**Two-axis press-to-press transfer robot**

**Who needs it**
- Builders of press lines, who fit it between two C-frame presses and sell the line as a whole.
- People still carry stampings from press to press. The line needs steady output with nobody near the dies.

**What it does**
- Moves two parts at once: from the first die to a halfway station, and from that station into the second die.
- Includes the station. The customer supplies part nests and pickup arms.

**Targets**
- 120 machines a year
- Feed stroke 1,200 mm, lift 100 mm
- Payload 4 kg at each of two tool mounts
- Peak speed 3.8 m/s in feed, 620 mm/s in lift
- 15 full cycles a minute, all day
- Repeatability ±0.5 mm at the tool mounts
- Mass up to 500 kg; depth, front to back, up to 1,400 mm
- Station carries 200 N anywhere; its height adjusts over 100 mm

**Must fit**
- Presses: die centres 2,400 mm apart. Up to 1,000 mm above the floor, the facing sides are 1,060 mm apart and may be drilled and tapped M12. Above that the throats are open.
- Floor: up to 50 mm high or low at the machine.
- Pickup arms: a lip up to 6 mm thick hangs on two level 8 mm pins, 32 mm apart, about 1,220 mm above the floor with the lift down. Two M8 screws, 84 mm apart, clamp it. Arms need vacuum and a 15-pole sensor socket.
- Supply: 200 V three-phase, 2.5 kW, from a separate control cabinet; air at 0.5 MPa.

**Use and safety**
- Oil mist, metal dust and press shock.
- The operator stands in front, beyond the station, and needs a screen, buttons and an emergency stop to ISO 13850 there.
- Both axes must hold without power.
- The line's fence and light curtains keep people out.

**Who makes it**
- A machinery firm with machining, sheet-metal, welding, painting and assembly shops. Suppliers offer castings, forgings, extrusions, gears, heat treatment, plastics, rubber and electronics.

---

## What the press gap asks for

Die centres 2,400 mm apart and a 1,200 mm stroke put two tools 1,200 mm apart on one bar, which travels 600 mm each way. The lift carries head, carriage, bar and payload, about 45 kg by estimate, or 440 N. The worst load cases are peak motor torque, a run into the stops, and a tool held 1,200 mm from the centre.

## Design decisions

1. **The feed motor stays on the frame.** A belt drive on the lifting head would add its 8.3 kg motor to the lifted mass. A plain 730 mm swinging arm stays on the frame, but its tip drops 730 × (1 − cos 55.3°) = 314 mm on the way out. I use a straight-line linkage: a 365 mm crank turns the middle of a 730 mm lever, whose foot runs on an upright rail. The lever's top then moves level. Its pin rides on two short upright rails under the bar, so the head lifts while the linkage stays at its height.

2. **Feed drive.** The bar moves 730 mm per radian of crank at mid-stroke, where force is lowest.
   - Needed: 3.8 m/s, and about 15 m/s² on some 30 kg, or 450 N.
   - Motor: 1.5 kW, 7.2 N m rated and 21.5 peak, 3,000 rpm at most.
   - Reducer 59:1 at 85%: 361 N m rated, 1,078 peak. That gives 490 and 1,470 N, and 3.9 m/s.
   - Bearing: at peak torque the pin force is 2,950 N at mid-stroke and 5,190 N at the ends, 207 mm ahead of the reducer's main bearing. That is up to 1,070 N m of tilt against a rating of 1,600.

3. **Crank in ductile iron, lever in cast aluminium.** At peak torque and mid-stroke the crank's arm bends at about 66 MPa beside the hub (927 N m over 14,100 mm³). Near the ends it sees about twice that, as the pin then also pulls along the arm, from about 45 mm in front of it. The lever sees about 25 MPa beside its middle boss (448 N m over 18,100 mm³), so I chose the lighter metal. Twist and fatigue aren't worked out yet for either. Both are open channels that leave a sand mould with draft.

4. **The lift is a crank and a level slot.** An air cylinder alone gives no controlled speed between its ends. A ball screw would work, but needs its own bearings and mount. The crank uses the same reducer size, adapter and output shaft as the feed. A throw of 57.7 mm swinging 60° each way gives 100 mm.
   - Motor: 1 kW, 4.8 N m rated; with 29:1 it gives 118 N m, or 2,040 N at mid-stroke, and 625 mm/s.
   - A 40 mm air cylinder balances the head: 440 N over 1,257 mm² needs 0.35 MPa. The motor could carry the weight (25 N m), but this leaves its torque for acceleration.

5. **The bar telescopes.** With guide blocks fixed to the head, a 1,440 mm bar keeps both on its rail only if they sit within 74 mm of the centre. The tool then overhangs 1,126 mm. A carriage at half speed, driven by a pinion between two racks, cuts this to 695 mm and the sag to about a third. A 4 kg payload then bends the bar about 0.6 mm (39 N × 695² × 1,105 / 3EI, ignoring the steel rail).

6. **Frame.** A 25.4 mm front plate, two 76 mm deep column sides and a 19 mm back form a box. Drives enter from behind, linkage and slide from the front. The box stands on a cast-iron base with four M30 jack screws. Tie bars run to both presses; a row of threads at 30 mm pitch lets them sit at several heights.

7. **Stops act on the cranks.** Urethane rings on steel posts catch the feed 6 mm, and the lift 2 mm, beyond each end. The motor's push therefore bypasses lever, roller and slide; only the load's own momentum still passes through them.

8. **The station hangs from the right-hand press.** It needs no leg on the floor. A 50 mm post in a split clamp sets its height.

9. **Tubes and cables.** Two air tubes and two tool cables loop to the lever's foot, climb its face and run inside the bar. This avoids a drag chain on a 1,200 mm stroke. Everything from the cabinet enters through one connector on the column, and the panel cable runs inside the panel's square arm.

## How the pieces are made

At 120 a year, patterns pay but moulding dies don't.
- **Base, crank, lever:** sand cast, then machined. The lever's three bearing seats are bored in one set-up.
- **Frame plate and column back:** plasma cut; seats milled for rails, column and reducers.
- **Slide, head beam, carriage, bracket, tool blocks:** aluminium plate or extruded angle, milled.
- **Feed bar:** hollow extrusion, machined on the router.
- **Shafts, pins, posts:** turned.
- **Boxes and steel covers:** laser cut and folded.
- **Head cover:** vacuum-formed ABS.
- **Bought:** motors with brakes and absolute encoders, reducers, rails, bearings, track roller, cylinder, valves, ejectors, switches, touch panel, connector.

## Assembly and service

1. Join plate and column, set them on the base, then fit the jack screws.
2. Fit rails and buffers.
3. Fit each reducer from behind with its shaft and adapter, then the motors.
4. Fit both cranks, the slide with its beam, and the balancer.
5. Fit the foot slider to its guide block. Press all six bearings into the lever and add the top slider on the bench, then slide the lever on to its middle and foot pins.
6. Fit the bracket, then the bar with its carriage. Time the pinion at the centre.
7. Fit tool mounts, air parts, electrics, ties, guards and panel; then station and covers.

The lower cover unhooks after two side screws. The lift roller is greased through a nipple at its crank's tip.

## Check against the brief

- **Strokes:** met; 1,200 and 100 mm, short of the stops.
- **Speeds:** met; 3.9 m/s and 625 mm/s at mid-stroke.
- **15 cycles a minute:** to be tested with the presses. Two feeds of 0.73 s and four lifts of 0.39 s take 3.0 s; with 0.4 s for gripping, 3.4 s of the 4.0 allowed. A stop at the centre while the dies close adds 0.3 s, which leaves only 0.3 s of waiting. Motor heat and the life of bearings, guides and reducers all day are still to be calculated.
- **Payload:** met for strength, at about 9 MPa in the bar (80 N m over 8,700 mm³) against a yield near 215; bar whip at full speed is to be tested.
- **Repeatability:** to be tested. One arc minute at the crank is 0.21 mm at the bar.
- **Mass:** met, 454 kg. **Depth:** met, 1,248 mm from stop button to motor.
- **Press gap:** open; the ties fit 1,060 mm but must be set one thread lower; as drawn, their upper press bolts lie only 9 mm below the 1,000 mm limit. The bolt holes take up only about 1.5 mm a side; more needs shims.
- **Floor ±50 mm:** met. The screws stand 120 mm above their nuts at the middle setting.
- **Pickup arms:** met. The pins are at 1,218 mm with the lift down, and each mount has a vacuum port and 15-pole socket.
- **Station:** met; about 110 mm of adjustment, and about 8 MPa in the table plate with 200 N on its end, against a yield near 275.
- **Supply:** not shown for power: the motors of 1.5 and 1.0 kW work in turn and the 24 V parts draw about 60 W, but losses and peaks have to be added. Air is met; the balancer needs 0.35 MPa.
- **Holding without power:** each motor has a spring-applied brake, but its torque must be specified: with the air off, the lift's has to hold 25 / 29 = 0.9 N m.
- **Emergency stop:** two break contacts are fitted, beside the screen and buttons; the circuit with the cabinet is to be tested.
- **Oil and dust:** sealed bearings and rail wipers; to be tested. The ties' bolts must be worked out for press shock.

Weak spots that stay open:
- The shaft joints hold by friction, estimated at 1,150 N m at the least against 1,078. Only 7% to spare on an estimate calls for friction shims or a lower torque limit. A slip test is due, and the reducer's maker must confirm that peak on a 450 N m unit.
- An unbraked run at full speed puts an estimated 33 kN on a feed buffer, and about 610 MPa into its post. It also means 7.4 kN m at the crank (33 kN × 0.223 m), part of it from the motor's rotor, so the shaft joints may slip. Longer-stroke dampers must replace the rings, and the main bearing's tilt be worked out. After such a crash, replace the post and check its bore in the plate, the joints and the reducer.
- The guide blocks at the lever's top have an estimated static safety of 2.7 at 1,470 N, but only 1.5 if the bar jams near an end of its stroke, where peak torque gives 2,590 N. Limit the torque there, or enlarge the blocks.
- There are no overtravel switches; the encoders and amplifiers limit the strokes. Switches that cut the drives must be added.
- The hanging tube loops need a life test.
- The mesh guards start 1,020 mm up, so the line's fence must cover the gap below.

design.py (build123d, millimetres) builds the pieces and their assembly, and ends with product, the parts list, where each made piece names the folder of its shop programs. Its other words: bodies: what moves as one, the first standing still; joins: how the copies of a body hold; joints: a tree, each at 0 in the pose drawn; stops: copies that meet at the end of a range; loops: pins that close a linkage; couples: gears, screws, belts and cables; cables: drawn only; order: each copy with the way it comes from, and how far; show: about six seconds of the product at work; along: threaded on before the wire is fixed; hosted: borne by the machine named in part_of; part_of: the larger machine; carries: the load of its use; yearly: how many are made in a year; spec: the ratings, loads, sizes and flows of such a product; drives: what moves each axis; tools: tool points with their payload. Part 1 of 5:

FILE: design.py
"""Two-axis press-to-press transfer robot: 1200 mm feed by a straight-line linkage, 100 mm lift by a crank and slot."""

import math
from functools import cache

from build123d import *

# x runs along the press line, z is the height above the floor, and y = 0 is the front of the frame plate.

SIDES = (-1, 1)
UP, DOWN, FORE, AFT, LEFT, RIGHT = (0, 0, 1), (0, 0, -1), (0, -1, 0), (0, 1, 0), (-1, 0, 0), (1, 0, 0)
ON = (Align.CENTER, Align.CENTER, Align.MIN)
UNDER = (Align.CENTER, Align.CENTER, Align.MAX)


def pair(x, heights):
    return [(side * x, z) for side in SIDES for z in heights]


def grid(dx, dy, x=0, y=0):
    return [(x + i * dx / 2, y + k * dy / 2) for i in SIDES for k in SIDES]


def row(count, pitch):
    return [(k - (count - 1) / 2) * pitch for k in range(count)]


def polar(r, angle):
    return r * math.cos(math.radians(angle)), r * math.sin(math.radians(angle))


def circle_of(count, d, start=0):
    return [polar(d / 2, start + 360 * k / count) for k in range(count)]


def shifted(spots, x, y):
    return [(u + x, v + y) for u, v in spots]


def swung(along, across, angle):
    """A spot beside an arm that stands at this angle."""
    return polar(math.hypot(along, across), angle + math.degrees(math.atan2(across, along)))


def rail_holes(size, count, middle=0):
    return [middle + x for x in row(count, RAIL[size][4])]


# Metric threads: pitch, clearance hole, counterbore, socket head, key, spanner
PITCH = {3: 0.5, 4: 0.7, 5: 0.8, 6: 1, 8: 1.25, 10: 1.5, 12: 1.75, 30: 2}
CLEAR = {3: 3.4, 4: 4.5, 5: 5.5, 6: 6.6, 8: 9, 10: 11, 12: 13.5}
COUNTERBORE = {3: 6.5, 4: 8, 5: 10, 6: 11, 8: 14, 10: 18, 12: 20}
HEAD = {3: 5.5, 4: 7, 5: 8.5, 6: 10, 8: 13, 10: 16, 12: 18}
KEY = {3: 2.5, 4: 3, 5: 4, 6: 5, 8: 6, 10: 8, 12: 10}
SPANNER = {5: 8, 6: 10, 8: 13, 10: 16, 12: 18, 30: 46}
LEAD, DRILL_POINT, CARBIDE_POINT = 0.5, 118, 140  # lead-in chamfer of seats and spigots; point angles of a twist drill and of a carbide drill
CLINCH_HOLE, STANDOFF_HOLE = 5.4, 4.2  # self-clinching M4 nut and M3 standoff

# Profile rails by size: rail width, height, screw, seat depth, screw pitch; block height, width, length, screw pattern, screw, thread depth
RAIL = {15: (15, 15, 4, 5.3, 60), 20: (20, 17.5, 5, 8.5, 60), 25: (23, 22, 6, 9, 60), 30: (28, 26, 8, 12, 80)}
BLOCK = {15: (28, 34, 61, (26, 26), 4, 5), 20: (30, 44, 92, (50, 32), 5, 6), 25: (40, 48, 84, (35, 35), 6, 8), 30: (45, 60, 97, (40, 40), 8, 10)}
STEEL_SEAT, RAIL_SEAT, PART_SEAT, SEAT_PLAY = 1, 2, 1.5, 0.04  # depth of milled seats: in steel plate, and in aluminium for a rail and for a block or rack

# Ball bearings: bore, outside, width
BEARING = {"688": (8, 16, 5), "6004": (20, 42, 12), "6005": (25, 47, 12), "6203": (17, 40, 12), "6205": (25, 52, 15)}
BEARING_PRESS, PINION_PRESS, DOWEL_PRESS = 0.02, 0.01, 0.02  # interference of a pressed ring, of the smallest ring, and of a pressed pin
DOWEL_PLAY, DOWEL_FLOAT = 0.05, 1  # room of a clocking dowel across its slot, and along it

# Stock thicknesses
SHEET, STRIP, TAB_T, FLAT_T = 1.52, 3.04, 4.76, 6.35

# Axes
FEED, LIFT = 1200, 100
FEED_OVER, LIFT_OVER = 6, 2  # from each end of a stroke to its stop
FEED_Z, LIFT_Z = 1220, 1450
LINK = 365  # the crank, and each half of the lever
MIDDLE_Z, FOOT_Z = FEED_Z - LINK, FEED_Z - 2 * LINK
LIFT_SWING = 60
LIFT_THROW = LIFT / 2 / math.sin(math.radians(LIFT_SWING))
ROLLER_X, ROLLER_Z = polar(LIFT_THROW, LIFT_SWING)[0], LIFT_Z + LIFT / 2
FEED_RATIO, LIFT_RATIO = 59, 29
FEED_STOP, LIFT_STOP = (math.degrees(math.asin(share)) for share in ((FEED / 2 + FEED_OVER) / (2 * LINK), (LIFT / 2 + LIFT_OVER) / LIFT_THROW))  # each crank at its buffers

# Base
BASE_W, BASE_FRONT, BASE_REAR, BASE_R = 476, -235, 365, 30
BASE_TOP, BASE_H, BASE_PARTING, DECK, BASE_WALL = 335, 130, 14, 24, 18
BASE_DRAFT, BASE_BEVEL = 1.5, 12
FLUTES, FLUTE_PITCH, FLUTE_W, FLUTE_DEPTH, FLUTE_TOP = 18, 24, 9, 5, 44
BASE_WINDOWS = [(0, 230, 300, 170), (-146, -150, 46, 100), (146, -150, 46, 100)]  # centre, width, length
BASE_RIBS, BASE_RIB = (-40, 122), 14
BASE_SEAT = (-10, 112)  # the strip that is faced for the frame
BASE_PILOT = 8  # holds the casting down for milling, and drains the dowel's slot
JACKS = pair(208, (-200, 330))
JACK_D, JACK_PITCH, JACK_L, JACK_HEAD, JACK_NUT, JACK_BOSS = 30, PITCH[30], 460, 19, 24, 66
JACK_THREAD, JACK_RELIEF = 45, 32
TRAY_W, TRAY_L, TRAY_H, TRAY_Y = 240, 196, 14, -110
TRAY_SCREWS = [(0, -35), (0, -125)]

# Frame plate and the column behind it
PLATE_W, PLATE_T, PLATE_TOP, PLATE_R = 490, 25.4, 1592, 32
EARS, EAR_D = pair(217, [1559]), 30
NOTCH_W, NOTCH_TOP = 166, 434
INSPECTION, INSPECTION_SIZE = (-98, 609), (36, 92)
SHAFT_OPENINGS, SHAFT_PROUD = {FEED_Z: 114, LIFT_Z: 84}, 2  # the shafts pass freely: each runs in its reducer's main bearing alone
COLUMN_X, COLUMN_T, COLUMN_DEPTH, COLUMN_TOP = 96, 25.4, 76.2, 1547
COLUMN_SCREW_Z = (468, 537, 732, 805, 1086, 1230, 1400, 1520)
BACK_W, BACK_T, BACK_LOW = 220, 19.05, 420
BACK_SCREW_Z = (445, 760, 1015, 1335, 1532)
BACK_Y = PLATE_T + COLUMN_DEPTH + BACK_T - 2 * STEEL_SEAT
COLUMN_Y, COLUMN_SEAT_W = PLATE_T - STEEL_SEAT + COLUMN_DEPTH / 2, 30  # the sides stand on milled seats in both plates
PLATE_FEET, PLATE_DOWELS = pair(165, [PLATE_T / 2]), pair(130, [PLATE_T / 2])
COLUMN_FEET = pair(COLUMN_X, [COLUMN_Y])
SPOT_DEPTH = 2
COVER_STUDS, SPARE_TAPS = pair(228, [706]), pair(228, [465]) + pair(163, [1106])
COVER_SPACER, COVER_LOCK = (10, 2), (PLATE_T / 2, 430)
TIE_MOUNTS = [(-62, 1272), (-62, 1305)]
SWITCH_D, SWITCH_PITCH, SWITCH_L, SWITCH_Y, SWITCH_WELL, SWITCH_WELL_DEPTH = 12, 1, 50, 0, 28, 8  # set and changed from the front

# Lift rails and the rail of the lever's foot
LIFT_RAIL_X, LIFT_RAIL_L, LIFT_RAIL_HOLES = 120, 370, 6
LIFT_RAIL_Z = PLATE_TOP - LIFT_RAIL_L / 2
LIFT_RAIL_SCREWS = pair(LIFT_RAIL_X, rail_holes(25, LIFT_RAIL_HOLES, LIFT_RAIL_Z))
FOOT_RAIL_Z, FOOT_RAIL_L, FOOT_RAIL_HOLES = 668, 460, 6  # the block stays on it with a buffer squeezed flat
FOOT_RAIL_SCREWS = [(0, z) for z in rail_holes(30, FOOT_RAIL_HOLES, FOOT_RAIL_Z)]

# Cycloidal reducers, measured rearward from their seats on the column's back
GEAR_Y, GEAR_SEAT_D = BACK_Y - STEEL_SEAT, 192
CASE_D, CASE_L, NOSE_D, NOSE_L, CASE_PCD = 190, 50, 150, 15, 170
PIN_CIRCLE, RING_FROM, RING_TO = 132, 13, 43
GEARING = {FEED_RATIO: (4, 0.8), LIFT_RATIO: (7, 1.6)}  # ring pin, eccentricity
DISC_T, DISC_AT, DISC_BORE, CAM_D = 14, (13.6, 28.2), 52, 42
CARRIER_D, CARRIER_PROUD, MAIN_BEARING_D, DRIVE_PINS, DRIVE_PIN_D, DRIVE_PCD = 105, 18, 135, 8, 12, 84
INPUT_D, INPUT_JOURNAL, INPUT_END = 36, 25, 66
ADAPTER_W, ADAPTER_T, ADAPTER_R = 200, 24, 30
CASE_SCREWS = circle_of(6, CASE_PCD)

# Servo motors with a 130 flange: 110 pilot, four screws on 145, 24 shaft with an 8 key
MOTOR_FLANGE, MOTOR_FLANGE_T, MOTOR_PILOT, MOTOR_PCD, MOTOR_D = 130, 12, 110, 145, 126
MOTOR_SHAFT, MOTOR_SHAFT_L, MOTOR_KEY = 24, 55, 8
FEED_MOTOR_L, LIFT_MOTOR_L, BRAKE_L, ENCODER_D, ENCODER_L = 142, 130, 26, 78, 34
MOTOR_SCREWS, MOTOR_TIE_BOLTS = circle_of(4, MOTOR_PCD, 45), circle_of(4, 104, 45)
MOTOR_Y = GEAR_Y + CASE_L + ADAPTER_T

# Output shafts. Both ends carry the peak torque by friction, on bare, degreased faces; a pilot centres each, and one dowel only clocks it
SHAFT_L = GEAR_Y - CARRIER_PROUD + SHAFT_PROUD
SHAFT_FLANGE, SHAFT_FLANGE_T, SHAFT_BODY, SHAFT_PILOT, SHAFT_PILOT_L, HUB_PILOT, HUB_PILOT_L = 104, 14, 75, 40, 4, 20, 8
FLANGE_HOLES = circle_of(12, 90, 90)
FLANGE_SCREWS, CARRIER_PIN_HOLES = FLANGE_HOLES[1:6] + FLANGE_HOLES[7:], FLANGE_HOLES[::6]
FLANGE_DOWEL, FLANGE_SLOT_DEPTH = CARRIER_PIN_HOLES[:1], 9  # it stands in the carrier, shut in by a blind radial slot of the flange
HUB_SCREWS, HUB_DOWEL, HUB_SLOT_DEPTH = circle_of(8, 56, 22.5), [(0, 17)], 12  # the dowel is pressed into the shaft, and stands in a radial slot of the crank

# Feed crank, measured forward from its back
CRANK_HUB, CRANK_HUB_R, CRANK_HUB_H, CRANK_ARM_BACK, CRANK_ARM_FRONT, CRANK_BOSS_H = 86, 22, 58, 30, 56, 64
CRANK_ARM_W, CRANK_BOSS_D, CRANK_RIB, CRANK_WEB, CRANK_SEAT = 66, 80, 9, 9, 28
CAST_DRAFT, POCKET_DRAFT = 2, 4
STRIKER_R, STRIKER_T, STRIKER_L = 223, 16, 56  # a rib on its back, which meets the buffers and passes the centre switch

# Lever, measured forward from its back
LEVER_Y, LEVER_RIB_H, LEVER_BOSS_H, LEVER_WEB, LEVER_RIB, LEVER_LIP = -70, 30, 36, 8, 8, 4
LEVER_TOP_D, LEVER_MIDDLE_D, LEVER_FOOT_D, LEVER_WAIST, LEVER_END = 66, 124, 96, 78, 60
UNION_Z, UNION_X, UNION_SCREW_X, CLIP_Z, CLIP_SCREW_X, PAD_L = 573, 19, 6.5, 1010, -16, 18
LEVER_FRONT = LEVER_Y - LEVER_BOSS_H
BEARING_Y, BEARING_PAIR = LEVER_Y - LEVER_LIP, 24
CAP_T, CAP_RECESS, CAP_RECESS_DEPTH = 8, 36, 10
FOOT_CAP_SCREWS, FOOT_CAP_JACKS, MIDDLE_CAP_SCREWS, MIDDLE_CAP_D = circle_of(2, 66), circle_of(4, 80, 45), circle_of(4, 80, 45), 104
FOOT_SLIDER_D, FOOT_SLIDER_T, FOOT_SLIDER_SEAT, COLLAR_H = 84, 22, 10, 8
MIDDLE_PILOT_L, TOP_PILOT_D, TOP_PILOT_L, END_FLOAT = 12, 16, 3, 0.2
SHIM = 1  # under the middle pin, chosen so that the lever lies true on its foot
TOP_SLIDER_W, TOP_SLIDER_T, TOP_SLIDER_LOW, TOP_SLIDER_HIGH, TOP_SLIDER_SEAT = 76, 15, 15, 49, 7.5
TOP_RAIL_X, TOP_BLOCK_UP, TONGUE_FROM = 19, 27, 8  # two blocks side by side, with a tongue of the slider between them
TOP_SLIDER_SCREWS = [spot for side in SIDES for spot in grid(*BLOCK[15][3], side * TOP_RAIL_X, TOP_BLOCK_UP)]
TOP_SLIDER_Y = LEVER_FRONT - 2

# Lift crank and its slot
LIFT_CRANK_T, LIFT_HUB_D, LIFT_EYE_D, LIFT_HUB_SEAT, ROLLER_BOSS_D, ROLLER_BOSS_H = 16, 84, 44, 10.5, 22, 2
ROLLER_BORE, ROLLER_D, ROLLER_W, ROLLER_PLAY = 12, 32, 15, 0.04  # track roller NATR12
ROLLER_PIN_L, ROLLER_HEAD_H, GREASE_GROOVE = 32, 3, (11, 3)
GREASE_GROOVES = (-ROLLER_W / 2, -ROLLER_W - ROLLER_BOSS_H - LIFT_CRANK_T / 2)  # under the roller's lubricating hole, and at the crank's passage
ROLLER_Y = -SHAFT_PROUD - LIFT_CRANK_T - ROLLER_BOSS_H
SLOT_BAR, SLOT_BAR_DEPTH, SLOT_BAR_L, SLOT_X, SLOT_SCREW_X, SLOT_SEAT = 18, 21, 108, 30, row(3, 40), 2  # the bars run on past dead centre
SLOT_BAR_Z = [ROLLER_Z + side * (ROLLER_D + ROLLER_PLAY + SLOT_BAR) / 2 for side in SIDES]
SLOT_SCREWS = [(SLOT_X + x, z) for z in SLOT_BAR_Z for x in SLOT_SCREW_X]

# Buffers of both cranks: urethane rings on steel posts that are let into the plate
BUFFER_D, BUFFER_R, BUFFER_H = 40, 3, 28
LIFT_BUFFER_H, LIFT_BUFFER_AT, BUFFER_BORE, BUFFER_SPIGOT, BUFFER_FLANGE, BUFFER_SEAT = 18, 54, 20, 14, (26, 3), 8
STRIKER_REACH = (BUFFER_D + STRIKER_T) / 2 - (SHAFT_PROUD + CRANK_ARM_BACK - BUFFER_H + BUFFER_R) * math.tan(math.radians(CAST_DRAFT))
BUFFERS = shifted([polar(STRIKER_R, side * (FEED_STOP + math.degrees(math.asin(STRIKER_REACH / STRIKER_R))) - 90) for side in SIDES], 0, FEED_Z)
LIFT_BUFFERS = shifted([swung(LIFT_BUFFER_AT, side * (LIFT_EYE_D + BUFFER_D) / 2, side * LIFT_STOP) for side in SIDES], 0, LIFT_Z)
SWITCHES = [(0, FEED_Z - STRIKER_R), *shifted([polar(74, LIFT_SWING)], 0, LIFT_Z)]  # bar centred, head up

# Lift slide
SLIDE_Y, SLIDE_T = STEEL_SEAT - BLOCK[25][0], 17
SLIDE_W, SLIDE_LOW, SLIDE_TOP, LOBE_IN, ARCH_Z = 300, 1335, 1555, 81, 1378
WING_X, WING_LOW, WING_TOP = 184, 1405, 1494
LIFT_BLOCKS = pair(LIFT_RAIL_X, (1374, 1526))
SLIDE_SCREWS = [spot for x, z in LIFT_BLOCKS for spot in grid(*BLOCK[25][3], x, z)]
BEAM_SCREWS, BEAM_DOWELS = pair(120, (1421, 1476)) + pair(168, [1421]), pair(60, [1421])
POINTER_Z, POINTER_H, POINTER_TIP, POINTER_Y, POINTER_SCREW_Z = 1365, 46, -193, -2, (1367, 1380)
SCALE_X, SCALE_LOW, SCALE_W, SCALE_L, SCALE_ZERO, SCALE_STEP = -203, 1262, 14, 130, POINTER_Z - LIFT, 5
SCALE_SCREWS = [(SCALE_X - 3, SCALE_LOW + 14), (SCALE_X - 3, SCALE_LOW + SCALE_L - 14)]

# Air balancer behind the plate: a cylinder to ISO 15552, 40 x 400, on two feet MS1
BALANCER_BORE, BALANCER_D, BALANCER_L, BALANCER_CAP, BALANCER_CAP_L, BALANCER_SPIGOT, BALANCER_TAPS = 40, 45, 505, 54, 33, 35, grid(38, 38)
ROD_D, ROD_L, ROD_PITCH, ROD_THREAD_L, ROD_DROP, PISTON_L = 16, 463, 1.25, 24, 8, 39
FOOT_H, FOOT_REACH, FOOT_PITCH, FOOT_T = 36, 28, 36, 4
BALANCER_X, BALANCER_Y, BALANCER_LOW = -165, PLATE_T + FOOT_H, 530
BALANCER_SCREWS = shifted(pair(FOOT_PITCH / 2, (-FOOT_REACH, BALANCER_L + FOOT_REACH)), BALANCER_X, BALANCER_LOW)
LUG, LUG_Z, LUG_END, LUG_ROOM, LUG_SLOT_W = 25.4, 1472, 76, 8, 34
HOOD_W, HOOD_LOW, HOOD_TOP, HOOD_DEPTH, HOOD_LIP = 64, 1320, 1516, 62, 20
HOOD_SCREWS = [(BALANCER_X - HOOD_W / 2 - 11, z) for z in (1400, 1490)]

# Head beam and telescope
BEAM_Y, BEAM_TOP, BEAM_H, BEAM_LEG, BEAM_T, BEAM_L = SLIDE_Y - SLIDE_T, 1500, 101.6, 50.8, 12.7, 1160
BEAM_FACE = BEAM_Y - BEAM_T
BEAM_RAIL_Y, BEAM_RAIL_Z, BEAM_RAIL_L, BEAM_RAIL_HOLES = BEAM_FACE + RAIL_SEAT, 1439, 1140, 19
BEAM_END_SCREWS = [(BEAM_Y - BEAM_T / 2, 1412), (BEAM_Y - BEAM_T / 2, 1470), (BEAM_Y - 40, BEAM_TOP - BEAM_T / 2)]
MODULE, PINION_TEETH, BACKLASH = 1.5, 18, 0.2
RACK, RACK_H, RACK_L, RACK_GAPS, RACK_Z = 12.7, 14.287, 680, 141, 1407
RACK_SCREW_X, RACK_GRIP, RACK_PROUD = row(6, 130), 4.5, RACK_H - PART_SEAT  # screwed from behind
PINION_D = MODULE * PINION_TEETH
PINION_Y = BEAM_FACE - (RACK_PROUD - MODULE) - PINION_D / 2
PINION_W, AXLE_L = 12, 16
CARRIAGE_L, CARRIAGE_W, CARRIAGE_H, CARRIAGE_T, CARRIAGE_BLOCK_X = 490, 69.85, 57.15, 12.7, 205
CARRIAGE_Y, CARRIAGE_SUNK = BEAM_RAIL_Y - BLOCK[20][0] + PART_SEAT, 6
SHELF_L, SHELF_W, SHELF_T, SHELF_SCREW_X, SHELF_DOWEL_X = 64, 22, 7.94, 22, 11
SHELF_SCREW_Y = CARRIAGE_Y - (CARRIAGE_T + PART_SEAT) / 2

# Feed bar
BAR_L, BAR_W, BAR_H, BAR_Z = 1440, 40, 40, 1394
BAR_Y, BAR_RAIL_Z = PINION_Y - PINION_D / 2 - (RACK_PROUD - MODULE) - BAR_W / 2, BAR_Z + BAR_H - RAIL_SEAT
BAR_DUCT, BAR_DUCT_AT = (26, 20), (-1, 18)
BAR_RAIL_HOLES, BAR_EXIT_X, BAR_EXIT_D, BAR_SLOT = 24, 697, 18, (90, 16)
BAR_END_H, BAR_END_SCREWS = 57, pair(12, (4, 33))
CARRIAGE_TOP = BAR_RAIL_Z + BLOCK[20][0] - PART_SEAT + CARRIAGE_T
PINION_Z = RACK_Z - PINION_W / 2
SHELF_Z = PINION_Z + AXLE_L + SHELF_T

# Centre bracket
FLANGE_L, FLANGE_W, FLANGE_T, FLANGE_SCREW_X = 184, 44, 12, (-82, -62, 62, 82)
FLANGE_RELIEF = (78, 6)  # over the top blocks, which come up close to it at the bottom of the lift
TOP_RAIL_Y = TOP_SLIDER_Y - TOP_SLIDER_T - BLOCK[15][0]
WEB_Y, WEB_T, WEB_SCREW_IN = TOP_RAIL_Y + RAIL_SEAT, 16, 7
WEB_TOP, WEB_LOW, WEB_TOP_W, WEB_LOW_W, WEB_SCREW_X = BAR_Z - FLANGE_T, 1210, 84, 66, (-34, -12, 12, 34)
TOP_RAIL_Z, TOP_RAIL_L, TOP_RAIL_HOLES = 1298, 176, 3
COVER_BLOCK_X, COVER_BLOCK_Z, COVER_BLOCK_T, COVER_BLOCK_H, COVER_BLOCK_W = 35, 1357, 19, 38, (26, 14)
CENTRE_COVER_SCREW_DOWN, WEB_TIE_MOUNT = 11, (24, 1310)

# Tool mounts, measured down from the bar
TOOL_X = FEED / 2
TOOL_BASE_L, TOOL_BASE_T, TOOL_SCREW_X = 144, 9.53, 62
TOOL_W, TOOL_DEPTH, TOOL_Y, TOOL_NECK, TOOL_NECK_H, TOOL_HEAD_T = 104, 56, -6, 80, 9, 13
TOOL_POST_D, TOOL_POST_L, TOOL_POSTS, TOOL_BLOCK_H = 15, 32, [(-30, 11), (30, 11), (0, -9)], 24
TOOL_HEAD_Z = BAR_Z - TOOL_BASE_T
TOOL_POST_Z = TOOL_HEAD_Z - TOOL_NECK_H - TOOL_HEAD_T
TOOL_BLOCK_Z = TOOL_POST_Z - TOOL_POST_L
TOOL_PIN_X, TOOL_CLAMP_X, TOOL_DOWELS, TOOL_SPIGOT, INSERT_D, INSERT_PITCH, INSERT_L = 16, 42, pair(30, [-9]), (10, 3), 10, 1.25, 15
MANIFOLD_L, MANIFOLD_W, MANIFOLD_H, MANIFOLD_Y, MANIFOLD_SCREW_X, PASSAGE = 84, 20, 10, -28, 28, 4.2
HANDLE_D, HANDLE_HOLE, HANDLE_REACH, HANDLE_IN, HANDLE_R = 6.35, 6.5, 23, 10, 10
HANDLE_Z = (TOOL_BLOCK_Z - TOOL_BLOCK_H / 2, TOOL_POST_Z + TOOL_HEAD_T / 2)
STRAP_SCREW_X, EJECTOR_X, EJECTOR_UP, EJECTOR_SIZE, SOCKET_X, SOCKET_UP, SOCKET_SIZE = 16, -149, 26, (50, 40, 26), 88, 14, (30, 40, 30)
EJECTOR_SCREWS, SOCKET_SCREWS, STRAP_TAB = pair(18, [0]), [(0, -14), (0, 14)], (70, 12)

# Orange head cover
COVER_L, COVER_FRONT, COVER_BACK, COVER_LOW, COVER_T, COVER_R, COVER_END_R, COVER_TILT = 1200, -184, -30, 1392, 3, 42, 16, 4
COVER_END_PAST = 8  # its ends are formed this far past the trim, so that their rims leave the harness free to pass
CROWN_W, CROWN_TOP, CROWN_FRONT, CROWN_LEAN, CROWN_R, CROWN_THINNING = (318, 311), 1582, -102, 26, 11, 0.6
BEAD_Z, BEAD_W, BEAD_DEPTH, BEAD_FROM, BEAD_TO = 1433, 22, 4, 128, 564
COVER_SCREWS = [(x, BEAM_Y - 28) for x in (-540, -240, 240, 540)]

# Ties to the presses, and the side guards
PRESS_X = 530
TIE_X, TIE_HOLE_Z, TIE_Z, TIE_H, TIE_T, TIE_FROM, TIE_TO = 220, [1165 - 30 * k for k in range(14)], 955, 127, 19.05, 197, 500
TIE_BOLTS = [(TIE_X, TIE_Z - 30), (TIE_X, TIE_Z + 30)]
ANGLE_L, ANGLE_LEG, ANGLE_T, ANGLE_PITCH, ANGLE_PRESS_Y = 127, 76.2, 12.7, 72, -22
ANGLE_SCREWS = grid(56, ANGLE_PITCH, 447, TIE_Z)
GUARD_FROM, GUARD_TO, GUARD_Z, GUARD_H, GUARD_FLANGE, GUARD_WINDOW = 222, 565, 1275, 510, 28, (272, 456)
GUARD_SCREWS = [(233, GUARD_Z + z) for z in row(3, 238)]
MESH_X, MESH_W, MESH_H = 402, 308, 494
MESH_T, MESH_HOLE, MESH_PITCH, MESH_COUNT = 1.21, (21, 9.5), (26, 6.5), (10, 69)
MESH_SCREWS = [(MESH_X + x, GUARD_Z + z) for z in row(2, 474) for x in row(4, 92)]

# Operator panel on its arm
PANEL_X, PANEL_Y, PANEL_Z, PANEL_W, PANEL_H, PANEL_DEPTH, FACE_T = 96, -850, 1680, 394, 128, 68, 2.28
BOX_LIP, WELD_GAP, GASKET_T, GASKET_GAP = 17, 0.2, 3, 2  # of both electrical boxes, whose foam gaskets are squeezed by a third
PANEL_SCREWS = [(x, z) for x in (-186, 0, 186) for z in (-54, 54)]
SCREEN_AT, SCREEN, SCREEN_CUT, SCREEN_DEPTH, YOKE_W, YOKE_SCREW_Z = (-47, 2), (145, 76), (137, 66), 22, 40, 18
BUTTONS = {"Halt": [(-157, 26)], "Selector": [(-157, -26)], "Black": [(63, 26), (63, -26), (103, -26)], "Reset": [(103, 26)], "Buzzer": [(150, 26)], "Stop": [(150, -24)]}
BUTTON_SPOTS = [spot for spots in BUTTONS.values() for spot in spots]
BUTTON_D, BUTTON_HOLE, BEZEL_D, LEGEND_D, LEGEND_T, MUSHROOM_D = 22, 22.3, 26, 66, 1, 38  # IEC 60947-5-1, 22 mm
ARM, ARM_WALL, ARM_R, ARM_REAR, ARM_FLANGE, ARM_FLANGE_SCREWS, CABLE_HOLE = 44.45, 3.175, 5, 100, 90, grid(68, 68), 28
PANEL_RIM = PANEL_Y + FACE_T + GASKET_GAP
PANEL_BACK = PANEL_RIM + PANEL_DEPTH
CHEEK_W, CHEEK_T, CHEEK_LOW, CHEEK_R, CHEEK_GAP, CHEEK_PLAY, SPACER_D = 160, 9.53, 1550, 38, 50, 0.6, 22
CHEEK_SCREWS = [(PANEL_X + side * 55, 1568) for side in SIDES]

# Intermediate table, on a bracket that is bolted to the next press
TABLE_Y, TABLE_Z, TABLE_L, TABLE_W, TABLE_T = -392, 1027, 646, 152.4, 12.7
CHANNEL_H, CHANNEL_W, CHANNEL_T, CHANNEL_L, CHANNEL_Y, CHANNEL_PITCH = 44.45, 47.625, 4.76, 250, -343, 95
CHANNEL_X = TABLE_L / 2 - CHANNEL_W
CHANNEL_BOLT_X, CHANNEL_BOLT_Y = CHANNEL_X + 28, [CHANNEL_Y + y for y in row(3, CHANNEL_PITCH)]
LATCHES, LATCH_L = [(-CHANNEL_BOLT_X, CHANNEL_BOLT_Y[2]), (CHANNEL_BOLT_X, CHANNEL_BOLT_Y[0])], 60
SUB_L, SUB_W, SUB_T, SUB_R, SUB_SCREWS = 306, 130, 19.05, 12, grid(244, 100)
POST_D, POST_LOW, POST_HOLE, POST_SPIGOT, POST_SPIGOT_L = 50, 847, 40, 38, 15
TABLE_ARM_Z, TABLE_ARM_T, CLAMP_T, CLAMP_W, CLAMP_NOSE, TABLE_ARM_W, TABLE_ARM_L, ARM_FLARE = 986, 36, 50, 78, 47, 110, 415, (76, 104)
CLAMP_SLIT, CLAMP_SCREW_X, CLAMP_SCREW_DOWN, CLAMP_THREAD = 3, -36, (12, 38), 15
TABLE_ARM_BOLTS, TABLE_ARM_SPARE = grid(68, 60, 338), grid(0, 60, 234)[:2]
SHELF_TIP, BRACKET_W, BRACKET_T, BRACKET_LOW, GUSSET_T, GUSSET_DEPTH = 162, 120, 15.88, 802, 12.7, (50, 110)
BRACKET_Z = TABLE_ARM_Z - TABLE_ARM_T
BRACKET_BOLTS = pair(36, (891, 830))

# Air parts
VALVE_AT, VALVE_W, VALVE_H, VALVE_INLET = (184, 606), 60, 150, 20
VALVE_SCREWS, HARNESS_CLIP = shifted([(0, -16), (0, 68)], *VALVE_AT), (112, 640)
SOLENOIDS, SOLENOID_SCREWS, ELBOWS = pair(19, [24]), [(0, -42), (0, 6)], pair(14, [-54])
AIR_X, FILTER_Z, REGULATOR_Z, AIR_SCREW_X = 352, 314, 520, 18
AIR_BRACKET_SCREWS = [(225, 505), (225, 580)]

# Electrics on the back
JUNCTION_Z, JUNCTION_W, JUNCTION_H, JUNCTION_DEPTH, LID_SKIRT = 570, 196, 296, 90, 15
JUNCTION_SCREWS, LID_SCREWS = grid(140, 220), pair(JUNCTION_W / 2 - 10, row(3, 130))
GLAND_SPOTS, GLAND_D = [(x, 28) for x in row(4, 42)] + [(x, 62) for x in row(3, 42)], 20
BOARD_AT, BOARD_SIZE, BOARD_T, BOARD_UP = (0, 52), (150, 100), 1.6, 8
BOARD_CORNERS, BOARD_POSTS = grid(138, 88), [(x, -31) for x in (-45, -2, 33)]  # the posts back the row of terminals
BOARD_HOLES = BOARD_CORNERS + BOARD_POSTS
BOARD_EDGE_ROW, BOARD_PITCH = -43, 5.08
BOARD_TERMINALS = {"J1": (-56, 2), "J2": (-43, 4), "J3": (-20, 4), "J4": (3, 2), "J5": (16, 2), "J6": (29, 2), "J7": (42, 4)}  # first pole, poles
WAYS, TERMINAL_PITCH, TERMINAL_HOLES = 16, 7.62, pair(66, [0])
SUPPLY_STRIP, SIGNAL_STRIP, SENSOR_STRIP = STRIPS = [(0, y - 58) for y in row(3, -34)]
PANEL_STRIP = (-116, 0)
TERMINAL_SCREWS, PANEL_TERMINAL_SCREWS = [spot for at in STRIPS for spot in shifted(TERMINAL_HOLES, *at)], shifted(TERMINAL_HOLES, *PANEL_STRIP)
CONNECTOR_Y, CONNECTOR_Z, CONNECTOR_SIZE, CONNECTOR_SCREWS = 70, 460, (57, 120, 68), grid(45, 132)  # surface housing, size 24 B
END_GLANDS, SIDE_GLANDS, SIDE_GLAND_AT, CONNECTOR_GLAND_L = (21, 49), row(4, 28), 34, 22  # M20 for 6 to 13 mm at its ends, M16 for 5 to 10 mm at its back
M12_GLAND_D, M16_GLAND_D, M20_GLAND_D = 15, 20, 24  # the earth lead has an M12, for 3 to 6.5 mm, at the lower end
EARTH_STUD, COLUMN_CLIPS, COLUMN_CLIP_D, COLUMN_CLIP_REACH = (40, 575), [(38, 670), (38, 910)], 32, 25  # on the right column side
FAN_X, FAN_Y, FAN_Z, FAN, FAN_T, FAN_SCREWS, FAN_FOOT, FAN_BEND, FAN_WIRE = 218, 250, 1326, 120, 38, grid(105, 105), 42, 9, 1.6
FAN_FOOT_SCREWS = [(FAN_X - 26, FAN_Z + side * 20) for side in SIDES]

# Lower cover and centre cover
LOWER_W, LOWER_LOW, LOWER_TOP, LOWER_DEPTH, LOWER_R, LOWER_SIDE_TOP, LOWER_HOLE = PLATE_W + 2 * SHEET, 322, 927, 240, 5, 850, (423, 28)
LOWER_LIP, LOWER_LIP_LOW, LOWER_LAP = 30, 692, 22
CENTRE_W, CENTRE_TOP, CENTRE_BAR_H, CENTRE_LOW, CENTRE_STEM, CENTRE_DEPTH = 238, 1368, 36, 1205, (98, 80), 46
CENTRE_Y, HARNESS_Y = WEB_Y - WEB_T - COVER_BLOCK_T - SHEET, WEB_Y - WEB_T - 7
OUTLET, OUTLET_R, OUTLET_L = (26, 14), 4, 16  # where the harness leaves the centre cover


# Places


def front(x, y, z, turn=0):
    """A piece whose z points at the operator and whose y points up."""
    return Location(Plane((x, y, z), x_dir=(1, 0, 0), z_dir=FORE)) * Rot(0, 0, turn)


def rear(x, y, z, turn=0):
    """A piece whose z points to the back and whose y points up."""
    return Location(Plane((x, y, z), x_dir=(-1, 0, 0), z_dir=AFT)) * Rot(0, 0, turn)


def facing(way, points):
    return [Location(Plane(point, z_dir=way)) for point in points]


def above(z, spots):
    return facing(UP, [(x, y, z) for x, y in spots])


def below(z, spots):
    return facing(DOWN, [(x, y, z) for x, y in spots])


def fore(y, spots):
    return [front(x, y, z) for x, z in spots]


def aft(y, spots):
    return [rear(x, y, z) for x, z in spots]


def abeam(x, spots, side=None):
    return facing((side or math.copysign(1, x), 0, 0), [(x, y, z) for y, z in spots])


def within(place, inner):
    return [place * at for at in inner]


def both_sides(spots):
    return [(side * x, z) for side in SIDES for x, z in spots]


# Features; each acts on the part that is being built


def drill(places, d, depth):
    with Locations(places):
        Cylinder(d / 2, depth, align=UNDER, mode=Mode.SUBTRACT)


def seat(places, d, depth, lead=LEAD):
    """A bore with a lead-in chamfer."""
    drill(places, d, depth)
    with Locations(places):
        Cone(d / 2, d / 2 + lead, lead, align=UNDER, mode=Mode.SUBTRACT)


def clear(places, m, depth, sunk=0):
    """Clearance holes for screws of size m, counterbored if sunk."""
    drill(places, CLEAR[m], depth)
    if sunk:
        drill(places, COUNTERBORE[m], sunk)


def tap(places, m, depth, blind=True, pitch=None):
    """Tapped holes; a blind one is drilled three pitches deeper than its thread."""
    drill(places, m, depth)
    if blind:
        pitch = pitch or PITCH[m]
        drill(places, round(m - pitch + 0.001, 1), depth + 3 * pitch)


def groove(places, length, width, depth, r=0, turn=0):
    """Milled seats along x, or turned from it; without r their ends are half round, beyond the length."""
    with BuildSketch(mode=Mode.PRIVATE) as plan:
        RectangleRounded(length, width, r, rotation=turn) if r else SlotCenterToCenter(length, width, rotation=turn)
    for place in places:
        extrude(place * plan.sketch, -depth, mode=Mode.SUBTRACT)
    return plan.sketch


def dowel_slot(places, d, depth, turn=0):
    """A slot with a lead-in chamfer, along x or turned from it. It points at the pilot or dowel that locates the piece, so its own dowel only clocks."""
    groove(places, DOWEL_FLOAT, d + DOWEL_PLAY, depth, turn=turn)
    with BuildSketch(mode=Mode.PRIVATE) as mouth:
        SlotCenterToCenter(DOWEL_FLOAT, d + DOWEL_PLAY + 2 * LEAD, rotation=turn)
    with Locations(places):
        add(drafted(mouth.sketch, 0, -LEAD, 45), mode=Mode.SUBTRACT)


def block(size, at=(0, 0, 0), r=0, mode=Mode.ADD):
    """A box that stands on at, with upright edges rounded by r."""
    box = Box(*size, align=ON, mode=Mode.PRIVATE)
    add(Pos(at) * (box.fillet(r, box.edges().filter_by(Axis.Z)) if r else box), mode=mode)


def boss(d, z0, z1, at=(0, 0), mode=Mode.ADD):
    with Locations((*at, z0)):
        Cylinder(d / 2, z1 - z0, align=ON, mode=mode)


def stub(place, d, length, mode=Mode.ADD):
    with Locations(place):
        Cylinder(d / 2, length, align=ON, mode=mode)


def outline(corners, r=0):
    """A flat face through the corners (x, y) or (x, y, radius)."""
    with BuildSketch() as shape:
        area = sum(a[0] * b[1] - a[1] * b[0] for a, b in zip(corners, corners[1:] + corners[:1]))
        Polygon(*[corner[:2] for corner in (corners if area > 0 else corners[::-1])], align=None)
        for x, y, *own in corners:
            if radius := own[0] if own else r:
                fillet(shape.vertices().sort_by_distance((x, y, 0))[0], radius)
    return shape.sketch


def symmetric(half):
    """The right half of an outline, followed by its mirror image."""
    return half + [(-x, *rest) for x, *rest in reversed(half)]


def turned(profile, mode=Mode.ADD):
    """Revolves the corners (diameter, z) about z."""
    revolve(Plane.XZ * outline([(d / 2, *rest) for d, *rest in profile]), Axis.Z, mode=mode)


def drafted(sketch, z0, z1, angle):
    """The sketch at height z0, drawn in by the draft angle on its way to z1."""
    faces = [face if face.normal_at().Z > 0 else -face for face in sketch.faces()]
    solids = [Solid.extrude_taper(face, (0, 0, abs(z1 - z0)), angle) for face in faces]
    return [Pos(0, 0, z0) * (solid if z1 > z0 else solid.mirror(Plane.XY)) for solid in solids]


def pockets(sketch, z0, z1, r, draft=POCKET_DRAFT):
    """Cast pockets from z0 to their floor at z1, with draft and a fillet at the floor."""
    for solid in drafted(sketch, z0, z1, draft):
        add(solid.fillet(r, solid.faces().sort_by(Axis.Z)[-1 if z1 > z0 else 0].edges()), mode=Mode.SUBTRACT)


def wall(a, b, height, t, lip=0, r=None):
    """Folds a wall up from the edge a to b of a sheet that lies to its left; a lip turns in at the top, or out if negative."""
    r = r or t
    far = r + t
    inner, outer = [(0, t), (r, t, r)], [(0, 0), (far, 0, far)]
    if lip > 0:
        inner, outer = inner + [(r, height - t, r), (far - lip, height - t)], outer + [(far, height, far), (far - lip, height)]
    elif lip < 0:
        inner, outer = inner + [(r, height, far), (far - lip, height)], outer + [(far, height - t, r), (far - lip, height - t)]
    else:
        inner, outer = inner + [(r, height)], outer + [(far, height)]
    along = Vector(*b) - Vector(*a)
    section = outline([(-t, 0), *outer[1:], *inner[:0:-1], (-t, t)])
    extrude(Plane(Vector(*a), x_dir=along.cross(Vector(UP)), z_dir=-along) * section, along.length, dir=along)


def flat_tray(w, h, depth, t, lips=(0, 0), sides=(True, True), r=None):
    """A sheet of outer size w x h with walls folded up: sides and lips are for the ends in x, then those in y."""
    x, y = (size / 2 - ((r or t) + t) * folded for size, folded in zip((w, h), sides))
    block((2 * x, 2 * y, t))
    for s in SIDES:
        if sides[0]:
            wall((s * x, -s * y), (s * x, s * y), depth, t, lips[0], r)
        if sides[1]:
            wall((s * x, s * y), (-s * x, s * y), depth, t, lips[1], r)


def closed_box(length, width, depth):
    """Its long walls have a lip, and its ends a plain edge, on which the gasket seals. The corners lap, and are seam-welded and dressed."""
    bend, lap = 2 * SHEET, SHEET - WELD_GAP
    x, y = length / 2 - bend, width / 2 - bend
    with BuildPart() as box:
        flat_tray(length, width, depth, SHEET, lips=(0, BOX_LIP))
        for i, k in grid(2, 2):
            block((SHEET, bend, depth - bend), (i * (x + 1.5 * SHEET), k * (y + SHEET), bend))
            block((lap, SHEET, depth - 2 * bend), (i * (x + lap / 2), k * (y + 1.5 * SHEET), bend))
            block((lap, BOX_LIP - bend, SHEET), (i * (x + lap / 2), k * (y - (BOX_LIP - bend) / 2), depth - SHEET))
    return box.part


def box_gasket(w, h, screws):
    """Self-adhesive closed-cell foam."""
    with BuildPart() as gasket:
        block((w, h, GASKET_T), r=3)
        block((w - 2 * BOX_LIP, h - 2 * BOX_LIP, GASKET_T), r=3, mode=Mode.SUBTRACT)
        clear(above(GASKET_T, screws), 4, GASKET_T)
    return gasket.part


# Base and frame


def base_casting(stock=0):
    with BuildPart() as casting:
        with BuildSketch(mode=Mode.PRIVATE) as plan:
            with Locations((0, (BASE_FRONT + BASE_REAR) / 2)):
                RectangleRounded(BASE_W, BASE_REAR - BASE_FRONT, BASE_R)
        add(drafted(plan.sketch, -BASE_PARTING, 0, BASE_BEVEL))
        if stock:
            add(drafted(outline(symmetric([(BASE_W / 2 - 4, y) for y in BASE_SEAT]), 6), 0, stock, BASE_BEVEL))
        add(drafted(plan.sketch, -BASE_PARTING, -BASE_H, BASE_DRAFT))
        # Hollow underneath, between two cross ribs and the bosses of the jack screws; open at the back
        (jack_x, fore_jack), (_, aft_jack) = JACKS[2:]
        inner, flank, nose, r = BASE_W / 2 - BASE_WALL, jack_x - JACK_BOSS / 2, BASE_FRONT + BASE_WALL + FLUTE_DEPTH, 14
        bays = [[(flank, nose, r), (flank, fore_jack + JACK_BOSS / 2, 2 * r), (inner, fore_jack + JACK_BOSS / 2, r), (inner, BASE_RIBS[0] - BASE_RIB / 2, r)],
                [(inner, BASE_RIBS[0] + BASE_RIB / 2, r), (inner, BASE_RIBS[1] - BASE_RIB / 2, r)],
                [(inner, BASE_RIBS[1] + BASE_RIB / 2, r), (inner, aft_jack - JACK_BOSS / 2, r), (flank, aft_jack - JACK_BOSS / 2, 2 * r), (flank, BASE_REAR + 30, r)]]
        for bay in bays:
            pockets(outline(symmetric(bay)), -BASE_H, -DECK, 6, BASE_DRAFT)
        with BuildSketch(mode=Mode.PRIVATE) as windows:
            for x, y, w, l in BASE_WINDOWS:
                with Locations((x, y)):
                    RectangleRounded(w, l, 14)
        for z in (0, -DECK):
            add(drafted(offset(windows.sketch, abs(z + BASE_PARTING) * math.tan(math.radians(POCKET_DRAFT)), mode=Mode.PRIVATE), z, -BASE_PARTING, POCKET_DRAFT), mode=Mode.SUBTRACT)
        # Flutes of the front face
        flutes = outline([(-FLUTE_W / 2 - 3, -4), (FLUTE_W / 2 + 3, -4), (FLUTE_W / 2, FLUTE_DEPTH + 3, 2.5), (-FLUTE_W / 2, FLUTE_DEPTH + 3, 2.5)])
        with Locations([(x, BASE_FRONT) for x in row(FLUTES, FLUTE_PITCH)]):
            add(drafted(flutes, -BASE_H, -FLUTE_TOP, 1.2), mode=Mode.SUBTRACT)
    return casting.part


def make_base():
    with BuildPart() as base:
        add(base_casting())
        drill(below(-BASE_H, JACKS), JACK_RELIEF, BASE_H - JACK_THREAD)
        with Locations(above(-JACK_THREAD, JACKS)):
            Cone(JACK_RELIEF / 2, 0, JACK_RELIEF / 2 / math.tan(math.radians(DRILL_POINT / 2)), align=ON, mode=Mode.SUBTRACT)
        tap(above(0, JACKS), JACK_D, JACK_THREAD, blind=False)
        clear(below(-DECK, PLATE_FEET + COLUMN_FEET), 12, DECK, sunk=SPOT_DEPTH)
        seat(above(0, PLATE_DOWELS[:1]), 10, DECK)
        dowel_slot(above(0, PLATE_DOWELS[1:]), 10, 21)
        drill(above(0, PLATE_DOWELS[1:]), BASE_PILOT, DECK)
        tap(above(0, TRAY_SCREWS), 6, 12)
    return base.part


def make_drip_tray():
    with BuildPart() as tray:
        flat_tray(TRAY_W, TRAY_L, TRAY_H, SHEET)
        clear(above(SHEET, shifted(TRAY_SCREWS, 0, -TRAY_Y)), 6, SHEET)
    return tray.part

def frame_blank():
    """About the feed axis, with its front at z = 0."""
    low, top = BASE_TOP - FEED_Z, PLATE_TOP - FEED_Z
    with BuildPart() as blank:
        extrude(outline(symmetric([(NOTCH_W / 2, NOTCH_TOP - FEED_Z, 8), (NOTCH_W / 2, low), (PLATE_W / 2, low), (PLATE_W / 2, top, PLATE_R)])), -PLATE_T)
        block((*INSPECTION_SIZE, PLATE_T), (INSPECTION[0], INSPECTION[1] - FEED_Z, -PLATE_T), 8, Mode.SUBTRACT)
        block((LUG_SLOT_W, LIFT + LUG + 2 * (LUG_ROOM + LIFT_OVER), PLATE_T), (BALANCER_X, LUG_Z - LIFT / 2 - FEED_Z, -PLATE_T), 7, Mode.SUBTRACT)
        for z, d in SHAFT_OPENINGS.items():
            boss(d, -PLATE_T, 0, (0, z - FEED_Z), Mode.SUBTRACT)
    return blank.part


def make_frame_plate():
    ahead = lambda spots, z=0: above(z, shifted(spots, 0, -FEED_Z))
    behind = lambda spots: below(-PLATE_T, shifted(spots, 0, -FEED_Z))
    low = BASE_TOP - FEED_Z
    with BuildPart() as plate:
        add(frame_blank())
        drill(ahead(EARS), EAR_D, PLATE_T)
        # Seats of the rails, and of the column's sides
        groove(ahead(pair(LIFT_RAIL_X, [LIFT_RAIL_Z])), LIFT_RAIL_L, RAIL[25][0] + SEAT_PLAY, STEEL_SEAT, turn=90)
        groove(ahead([(0, FOOT_RAIL_Z)]), FOOT_RAIL_L, RAIL[30][0] + SEAT_PLAY, STEEL_SEAT, turn=90)
        groove(behind(pair(COLUMN_X, [(BASE_TOP + COLUMN_TOP) / 2])), COLUMN_TOP - BASE_TOP, COLUMN_SEAT_W, STEEL_SEAT, turn=90)
        tap(ahead(LIFT_RAIL_SCREWS, -STEEL_SEAT), 6, 15)
        tap(ahead(FOOT_RAIL_SCREWS, -STEEL_SEAT), 8, 14)
        clear(ahead(pair(COLUMN_X, COLUMN_SCREW_Z)), 8, PLATE_T, sunk=9)
        tap(ahead(pair(TIE_X, TIE_HOLE_Z)), 12, PLATE_T, blind=False)
        drill(ahead(SWITCHES), SWITCH_WELL, SWITCH_WELL_DEPTH)
        tap(ahead(SWITCHES, -SWITCH_WELL_DEPTH), SWITCH_D, PLATE_T - SWITCH_WELL_DEPTH, blind=False, pitch=SWITCH_PITCH)
        seat(ahead(BUFFERS + LIFT_BUFFERS), BUFFER_BORE, BUFFER_SPIGOT)
        tap(ahead(BUFFERS + LIFT_BUFFERS, -BUFFER_SPIGOT), 8, PLATE_T - BUFFER_SPIGOT, blind=False)
        tap(ahead(CHEEK_SCREWS), 10, PLATE_T, blind=False)
        tap(ahead(SPARE_TAPS + COVER_STUDS + both_sides(GUARD_SCREWS)), 6, PLATE_T, blind=False)
        tap(ahead(VALVE_SCREWS), 5, 14)
        tap(ahead(TIE_MOUNTS + [HARNESS_CLIP]), 4, 10)
        tap(ahead(SCALE_SCREWS), 3, 9)
        tap(behind(AIR_BRACKET_SCREWS + BALANCER_SCREWS), 8, 14)
        tap(behind(FAN_FOOT_SCREWS), 6, 12)
        tap(behind(HOOD_SCREWS), 5, 12)
        for side in SIDES:
            tap(abeam(side * PLATE_W / 2, [(COVER_LOCK[1] - FEED_Z, -COVER_LOCK[0])]), 6, 13)
        tap(facing((0, -1, 0), [(x, low, -y) for x, y in PLATE_FEET]), 12, 27)
        seat(facing((0, -1, 0), [(x, low, -y) for x, y in PLATE_DOWELS]), 10 - DOWEL_PRESS, 22)
    return plate.part


def make_column_side():
    with BuildPart() as side:
        block((COLUMN_T, COLUMN_DEPTH, COLUMN_TOP - BASE_TOP))
        tap(fore(-COLUMN_DEPTH / 2, [(0, z - BASE_TOP) for z in COLUMN_SCREW_Z]), 8, 17)
        tap(aft(COLUMN_DEPTH / 2, [(0, z - BASE_TOP) for z in BACK_SCREW_Z]), 10, 20)
        tap(below(0, [(0, 0)]), 12, 27)
        flank = lambda spots: abeam(COLUMN_T / 2, shifted(spots, -COLUMN_Y, -BASE_TOP))
        tap(flank(shifted(CONNECTOR_SCREWS, CONNECTOR_Y, CONNECTOR_Z) + COLUMN_CLIPS), 5, 11)
        tap(flank([EARTH_STUD]), 6, 12)
    return side.part


def back_blank():
    """About the feed axis, with its rear face at z = 0."""
    with BuildPart() as blank:
        block((BACK_W, COLUMN_TOP - BACK_LOW, BACK_T), (0, (COLUMN_TOP + BACK_LOW) / 2 - FEED_Z, -BACK_T), 4)
        for z in SHAFT_OPENINGS:
            boss(NOSE_D - 2 * LEAD, -BACK_T, 0, (0, z - FEED_Z), Mode.SUBTRACT)
    return blank.part


def make_column_back():
    ahead = lambda spots, z=0: above(z, shifted(spots, 0, -FEED_Z))
    with BuildPart() as back:
        add(back_blank())
        groove(below(-BACK_T, pair(COLUMN_X, [(COLUMN_TOP + BACK_LOW) / 2 - FEED_Z])), COLUMN_TOP - BACK_LOW, COLUMN_SEAT_W, STEEL_SEAT, turn=90)
        for z in SHAFT_OPENINGS:
            drill(ahead([(0, z)]), GEAR_SEAT_D, STEEL_SEAT)
            seat(ahead([(0, z)], -STEEL_SEAT), NOSE_D, BACK_T - STEEL_SEAT)
            tap(ahead(shifted(CASE_SCREWS, 0, z), -STEEL_SEAT), 10, BACK_T - STEEL_SEAT, blind=False)
        clear(ahead(pair(COLUMN_X, BACK_SCREW_Z)), 10, BACK_T, sunk=10.5)
        tap(ahead(shifted(JUNCTION_SCREWS, 0, JUNCTION_Z)), 5, BACK_T, blind=False)
        tap(ahead(shifted(TERMINAL_SCREWS, 0, JUNCTION_Z)), 4, 12)
    return back.part


def buffer_post(height):
    """Its spigot stands in the plate, whose front is z = 0; its flange keeps the ring on, and the screw lies sunk."""
    d, (flange, flange_h) = BUFFER_BORE - 0.02, BUFFER_FLANGE
    with BuildPart() as post:
        turned([(CLEAR[8], -BUFFER_SPIGOT), (d - 2 * LEAD, -BUFFER_SPIGOT), (d, LEAD - BUFFER_SPIGOT), (d, height - flange_h), (flange, height - flange_h), (flange, height - LEAD),
                (flange - 2 * LEAD, height), (COUNTERBORE[8], height), (COUNTERBORE[8], height - BUFFER_SEAT), (CLEAR[8], height - BUFFER_SEAT)])
    return post.part


def make_buffer_post():
    return buffer_post(BUFFER_H)


def make_lift_buffer_post():
    return buffer_post(LIFT_BUFFER_H)


# Drives


def make_motor_adapter():
    """One bore takes the reducer's spigot from the front and the motor's pilot from behind."""
    with BuildPart() as adapter:
        block((ADAPTER_W, ADAPTER_W, ADAPTER_T), r=ADAPTER_R)
        seat(above(ADAPTER_T, [(0, 0)]) + below(0, [(0, 0)]), MOTOR_PILOT, ADAPTER_T)
        clear(above(ADAPTER_T, CASE_SCREWS), 10, ADAPTER_T)
        tap(above(ADAPTER_T, MOTOR_SCREWS), 8, 16)
    return adapter.part


def make_output_shaft():
    pilot, nose = SHAFT_PILOT - 0.02, HUB_PILOT - 0.02
    with BuildPart() as shaft:
        turned([(0, -SHAFT_PILOT_L), (pilot - 2 * LEAD, -SHAFT_PILOT_L), (pilot, LEAD - SHAFT_PILOT_L), (pilot, 0), (SHAFT_FLANGE, 0), (SHAFT_FLANGE, SHAFT_FLANGE_T),
                (SHAFT_BODY, SHAFT_FLANGE_T), (SHAFT_BODY, SHAFT_L - LEAD), (SHAFT_BODY - 2 * LEAD, SHAFT_L),
                (nose, SHAFT_L), (nose, SHAFT_L + HUB_PILOT_L - 1), (nose - 2, SHAFT_L + HUB_PILOT_L), (0, SHAFT_L + HUB_PILOT_L)])
        clear(below(0, FLANGE_SCREWS), 8, SHAFT_FLANGE_T)
        dowel_slot(below(0, FLANGE_DOWEL), 8, FLANGE_SLOT_DEPTH, turn=90)
        tap(above(SHAFT_L, HUB_SCREWS), 10, 23)
        seat(above(SHAFT_L, HUB_DOWEL), 6 - DOWEL_PRESS, 14)
    return shaft.part


def crank_casting(stock=0):
    with BuildPart() as casting:
        with BuildSketch(mode=Mode.PRIVATE) as plan:
            RectangleRounded(CRANK_HUB, CRANK_HUB, CRANK_HUB_R)
            Rectangle(CRANK_ARM_W, LINK, align=(Align.CENTER, Align.MAX))
            with Locations((0, -LINK)):
                Circle(CRANK_BOSS_D / 2)
            fillet([v for v in plan.vertices() if abs(abs(v.X) - CRANK_ARM_W / 2) < 0.01], 20)
        add(drafted(plan.sketch, CRANK_ARM_BACK, CRANK_ARM_FRONT, CAST_DRAFT))
        boss_at = lambda d, y: Pos(0, y) * Sketch([Face(Wire.make_circle(d / 2))])
        add(drafted(boss_at(CRANK_HUB - 7, 0), CRANK_ARM_BACK, -stock, CAST_DRAFT))
        add(drafted(boss_at(CRANK_HUB - 9, 0), CRANK_ARM_FRONT, CRANK_HUB_H + stock, 10))
        add(drafted(boss_at(CRANK_BOSS_D - 20, -LINK), CRANK_ARM_FRONT, CRANK_BOSS_H + stock, 10))
        fillet([e for e in casting.edges().filter_by(GeomType.CIRCLE) if e.is_closed and CRANK_ARM_BACK - 0.1 < e.center().Z < CRANK_ARM_FRONT + 0.1], 2)
        add(drafted(outline(symmetric([(STRIKER_T / 2, y - STRIKER_R) for y in row(2, STRIKER_L)]), 5), CRANK_ARM_BACK, -stock, CAST_DRAFT))
        fillet([e for e in casting.edges() if abs(e.center().Z - CRANK_ARM_BACK) < 0.01 and abs(e.center().X) < STRIKER_T and abs(e.center().Y + STRIKER_R) < STRIKER_L], 3)
        with BuildSketch(mode=Mode.PRIVATE) as hollow:
            for near, far in ((CRANK_HUB / 2 + 8, STRIKER_R - 16), (STRIKER_R + 16, LINK - CRANK_BOSS_D / 2 - 2)):
                with Locations((0, -(near + far) / 2)):
                    RectangleRounded(CRANK_ARM_W - 2 * CRANK_RIB, far - near, 12)
        pockets(hollow.sketch, CRANK_ARM_FRONT, CRANK_ARM_BACK + CRANK_WEB, 4)
    return casting.part


def make_feed_crank():
    with BuildPart() as crank:
        add(crank_casting())
        seat(above(CRANK_HUB_H, [(0, 0)]) + below(0, [(0, 0)]), HUB_PILOT, CRANK_HUB_H)
        clear(above(CRANK_HUB_H, HUB_SCREWS), 10, CRANK_HUB_H, sunk=CRANK_SEAT)
        dowel_slot(below(0, HUB_DOWEL), 6, HUB_SLOT_DEPTH, turn=90)
        seat(above(CRANK_BOSS_H, [(0, -LINK)]), BEARING["6005"][0], MIDDLE_PILOT_L + 1)
        tap(above(CRANK_BOSS_H, [(0, -LINK)]), 10, CRANK_BOSS_H - CRANK_ARM_BACK, blind=False)
    return crank.part


LEVER_EYES = [(LINK, LEVER_TOP_D, "6004"), (0, LEVER_MIDDLE_D, "6005"), (-LINK, LEVER_FOOT_D, "6004")]
LEVER_PADS = (UNION_Z - MIDDLE_Z, CLIP_Z - MIDDLE_Z)


def lever_casting(stock=0):
    flanks = lambda inset: outline(symmetric([(LEVER_END / 2 - inset, -LINK), (LEVER_WAIST / 2 - inset, 0), (LEVER_END / 2 - inset, LINK)]))
    with BuildPart() as casting:
        with BuildSketch(mode=Mode.PRIVATE) as plan:
            add(flanks(0))
            for y, d, _ in LEVER_EYES:
                with Locations((0, y)):
                    Circle(d / 2)
            fillet([v for v in plan.vertices() if abs(v.Y) < LINK - 1 and len({e.geom_type for e in plan.edges() if v in e.vertices()}) == 2], 25)
        add(drafted(plan.sketch, 0, LEVER_RIB_H, CAST_DRAFT))
        with BuildSketch(mode=Mode.PRIVATE) as raised:
            for y, d, _ in LEVER_EYES:
                with Locations((0, y)):
                    Circle(d / 2 - 2)
            with Locations([(0, y) for y in LEVER_PADS]):
                RectangleRounded(LEVER_END - 6, PAD_L, 4)
        add(drafted(raised.sketch, LEVER_RIB_H, LEVER_BOSS_H + stock, 5))
        with BuildSketch(mode=Mode.PRIVATE) as hollow:
            add(flanks(LEVER_RIB))
            for y, d, _ in LEVER_EYES:
                with Locations((0, y)):
                    Circle(d / 2, mode=Mode.SUBTRACT)
            with Locations([(0, y) for y in LEVER_PADS]):
                Rectangle(LEVER_WAIST, PAD_L + 2, mode=Mode.SUBTRACT)
            fillet(hollow.vertices(), 7)
        pockets(hollow.sketch, LEVER_RIB_H, LEVER_WEB, 3)
    return casting.part


def make_lever():
    """About its middle pin."""
    with BuildPart() as lever:
        add(lever_casting())
        for y, _, bearing in LEVER_EYES:
            seat(above(LEVER_BOSS_H, [(0, y)]), BEARING[bearing][1] - BEARING_PRESS, LEVER_BOSS_H - LEVER_LIP)
            drill(above(LEVER_BOSS_H, [(0, y)]), BEARING[bearing][1] - 5, LEVER_BOSS_H)
        tap(above(LEVER_BOSS_H, MIDDLE_CAP_SCREWS + shifted(FOOT_CAP_SCREWS, 0, -LINK)), 6, 15)
        tap(above(LEVER_BOSS_H, pair(UNION_SCREW_X, LEVER_PADS[:1]) + [(CLIP_SCREW_X, LEVER_PADS[1])]), 4, 11)
    return lever.part


def bearing_cap(d, bearing, screws, jacks=()):
    spigot, reach = BEARING[bearing][1] - 0.1, LEVER_BOSS_H - LEVER_LIP - BEARING_PAIR
    with BuildPart() as cap:
        turned([(CAP_RECESS, -reach), (spigot - 2 * LEAD, -reach), (spigot, LEAD - reach), (spigot, 0), (d, 0), (d, CAP_T - 2), (d - 4, CAP_T), (0, CAP_T),
                (0, CAP_RECESS_DEPTH - reach), (CAP_RECESS, CAP_RECESS_DEPTH - reach)])
        clear(above(CAP_T, screws), 6, CAP_T, sunk=4)
        if jacks:
            tap(above(CAP_T, jacks), 5, CAP_T, blind=False)
    return cap.part


def make_foot_cap():
    """Its four threads take the screws that jack it off."""
    return bearing_cap(LEVER_FOOT_D - 2, "6004", FOOT_CAP_SCREWS, FOOT_CAP_JACKS)


def make_middle_cap():
    return bearing_cap(MIDDLE_CAP_D, "6005", MIDDLE_CAP_SCREWS)
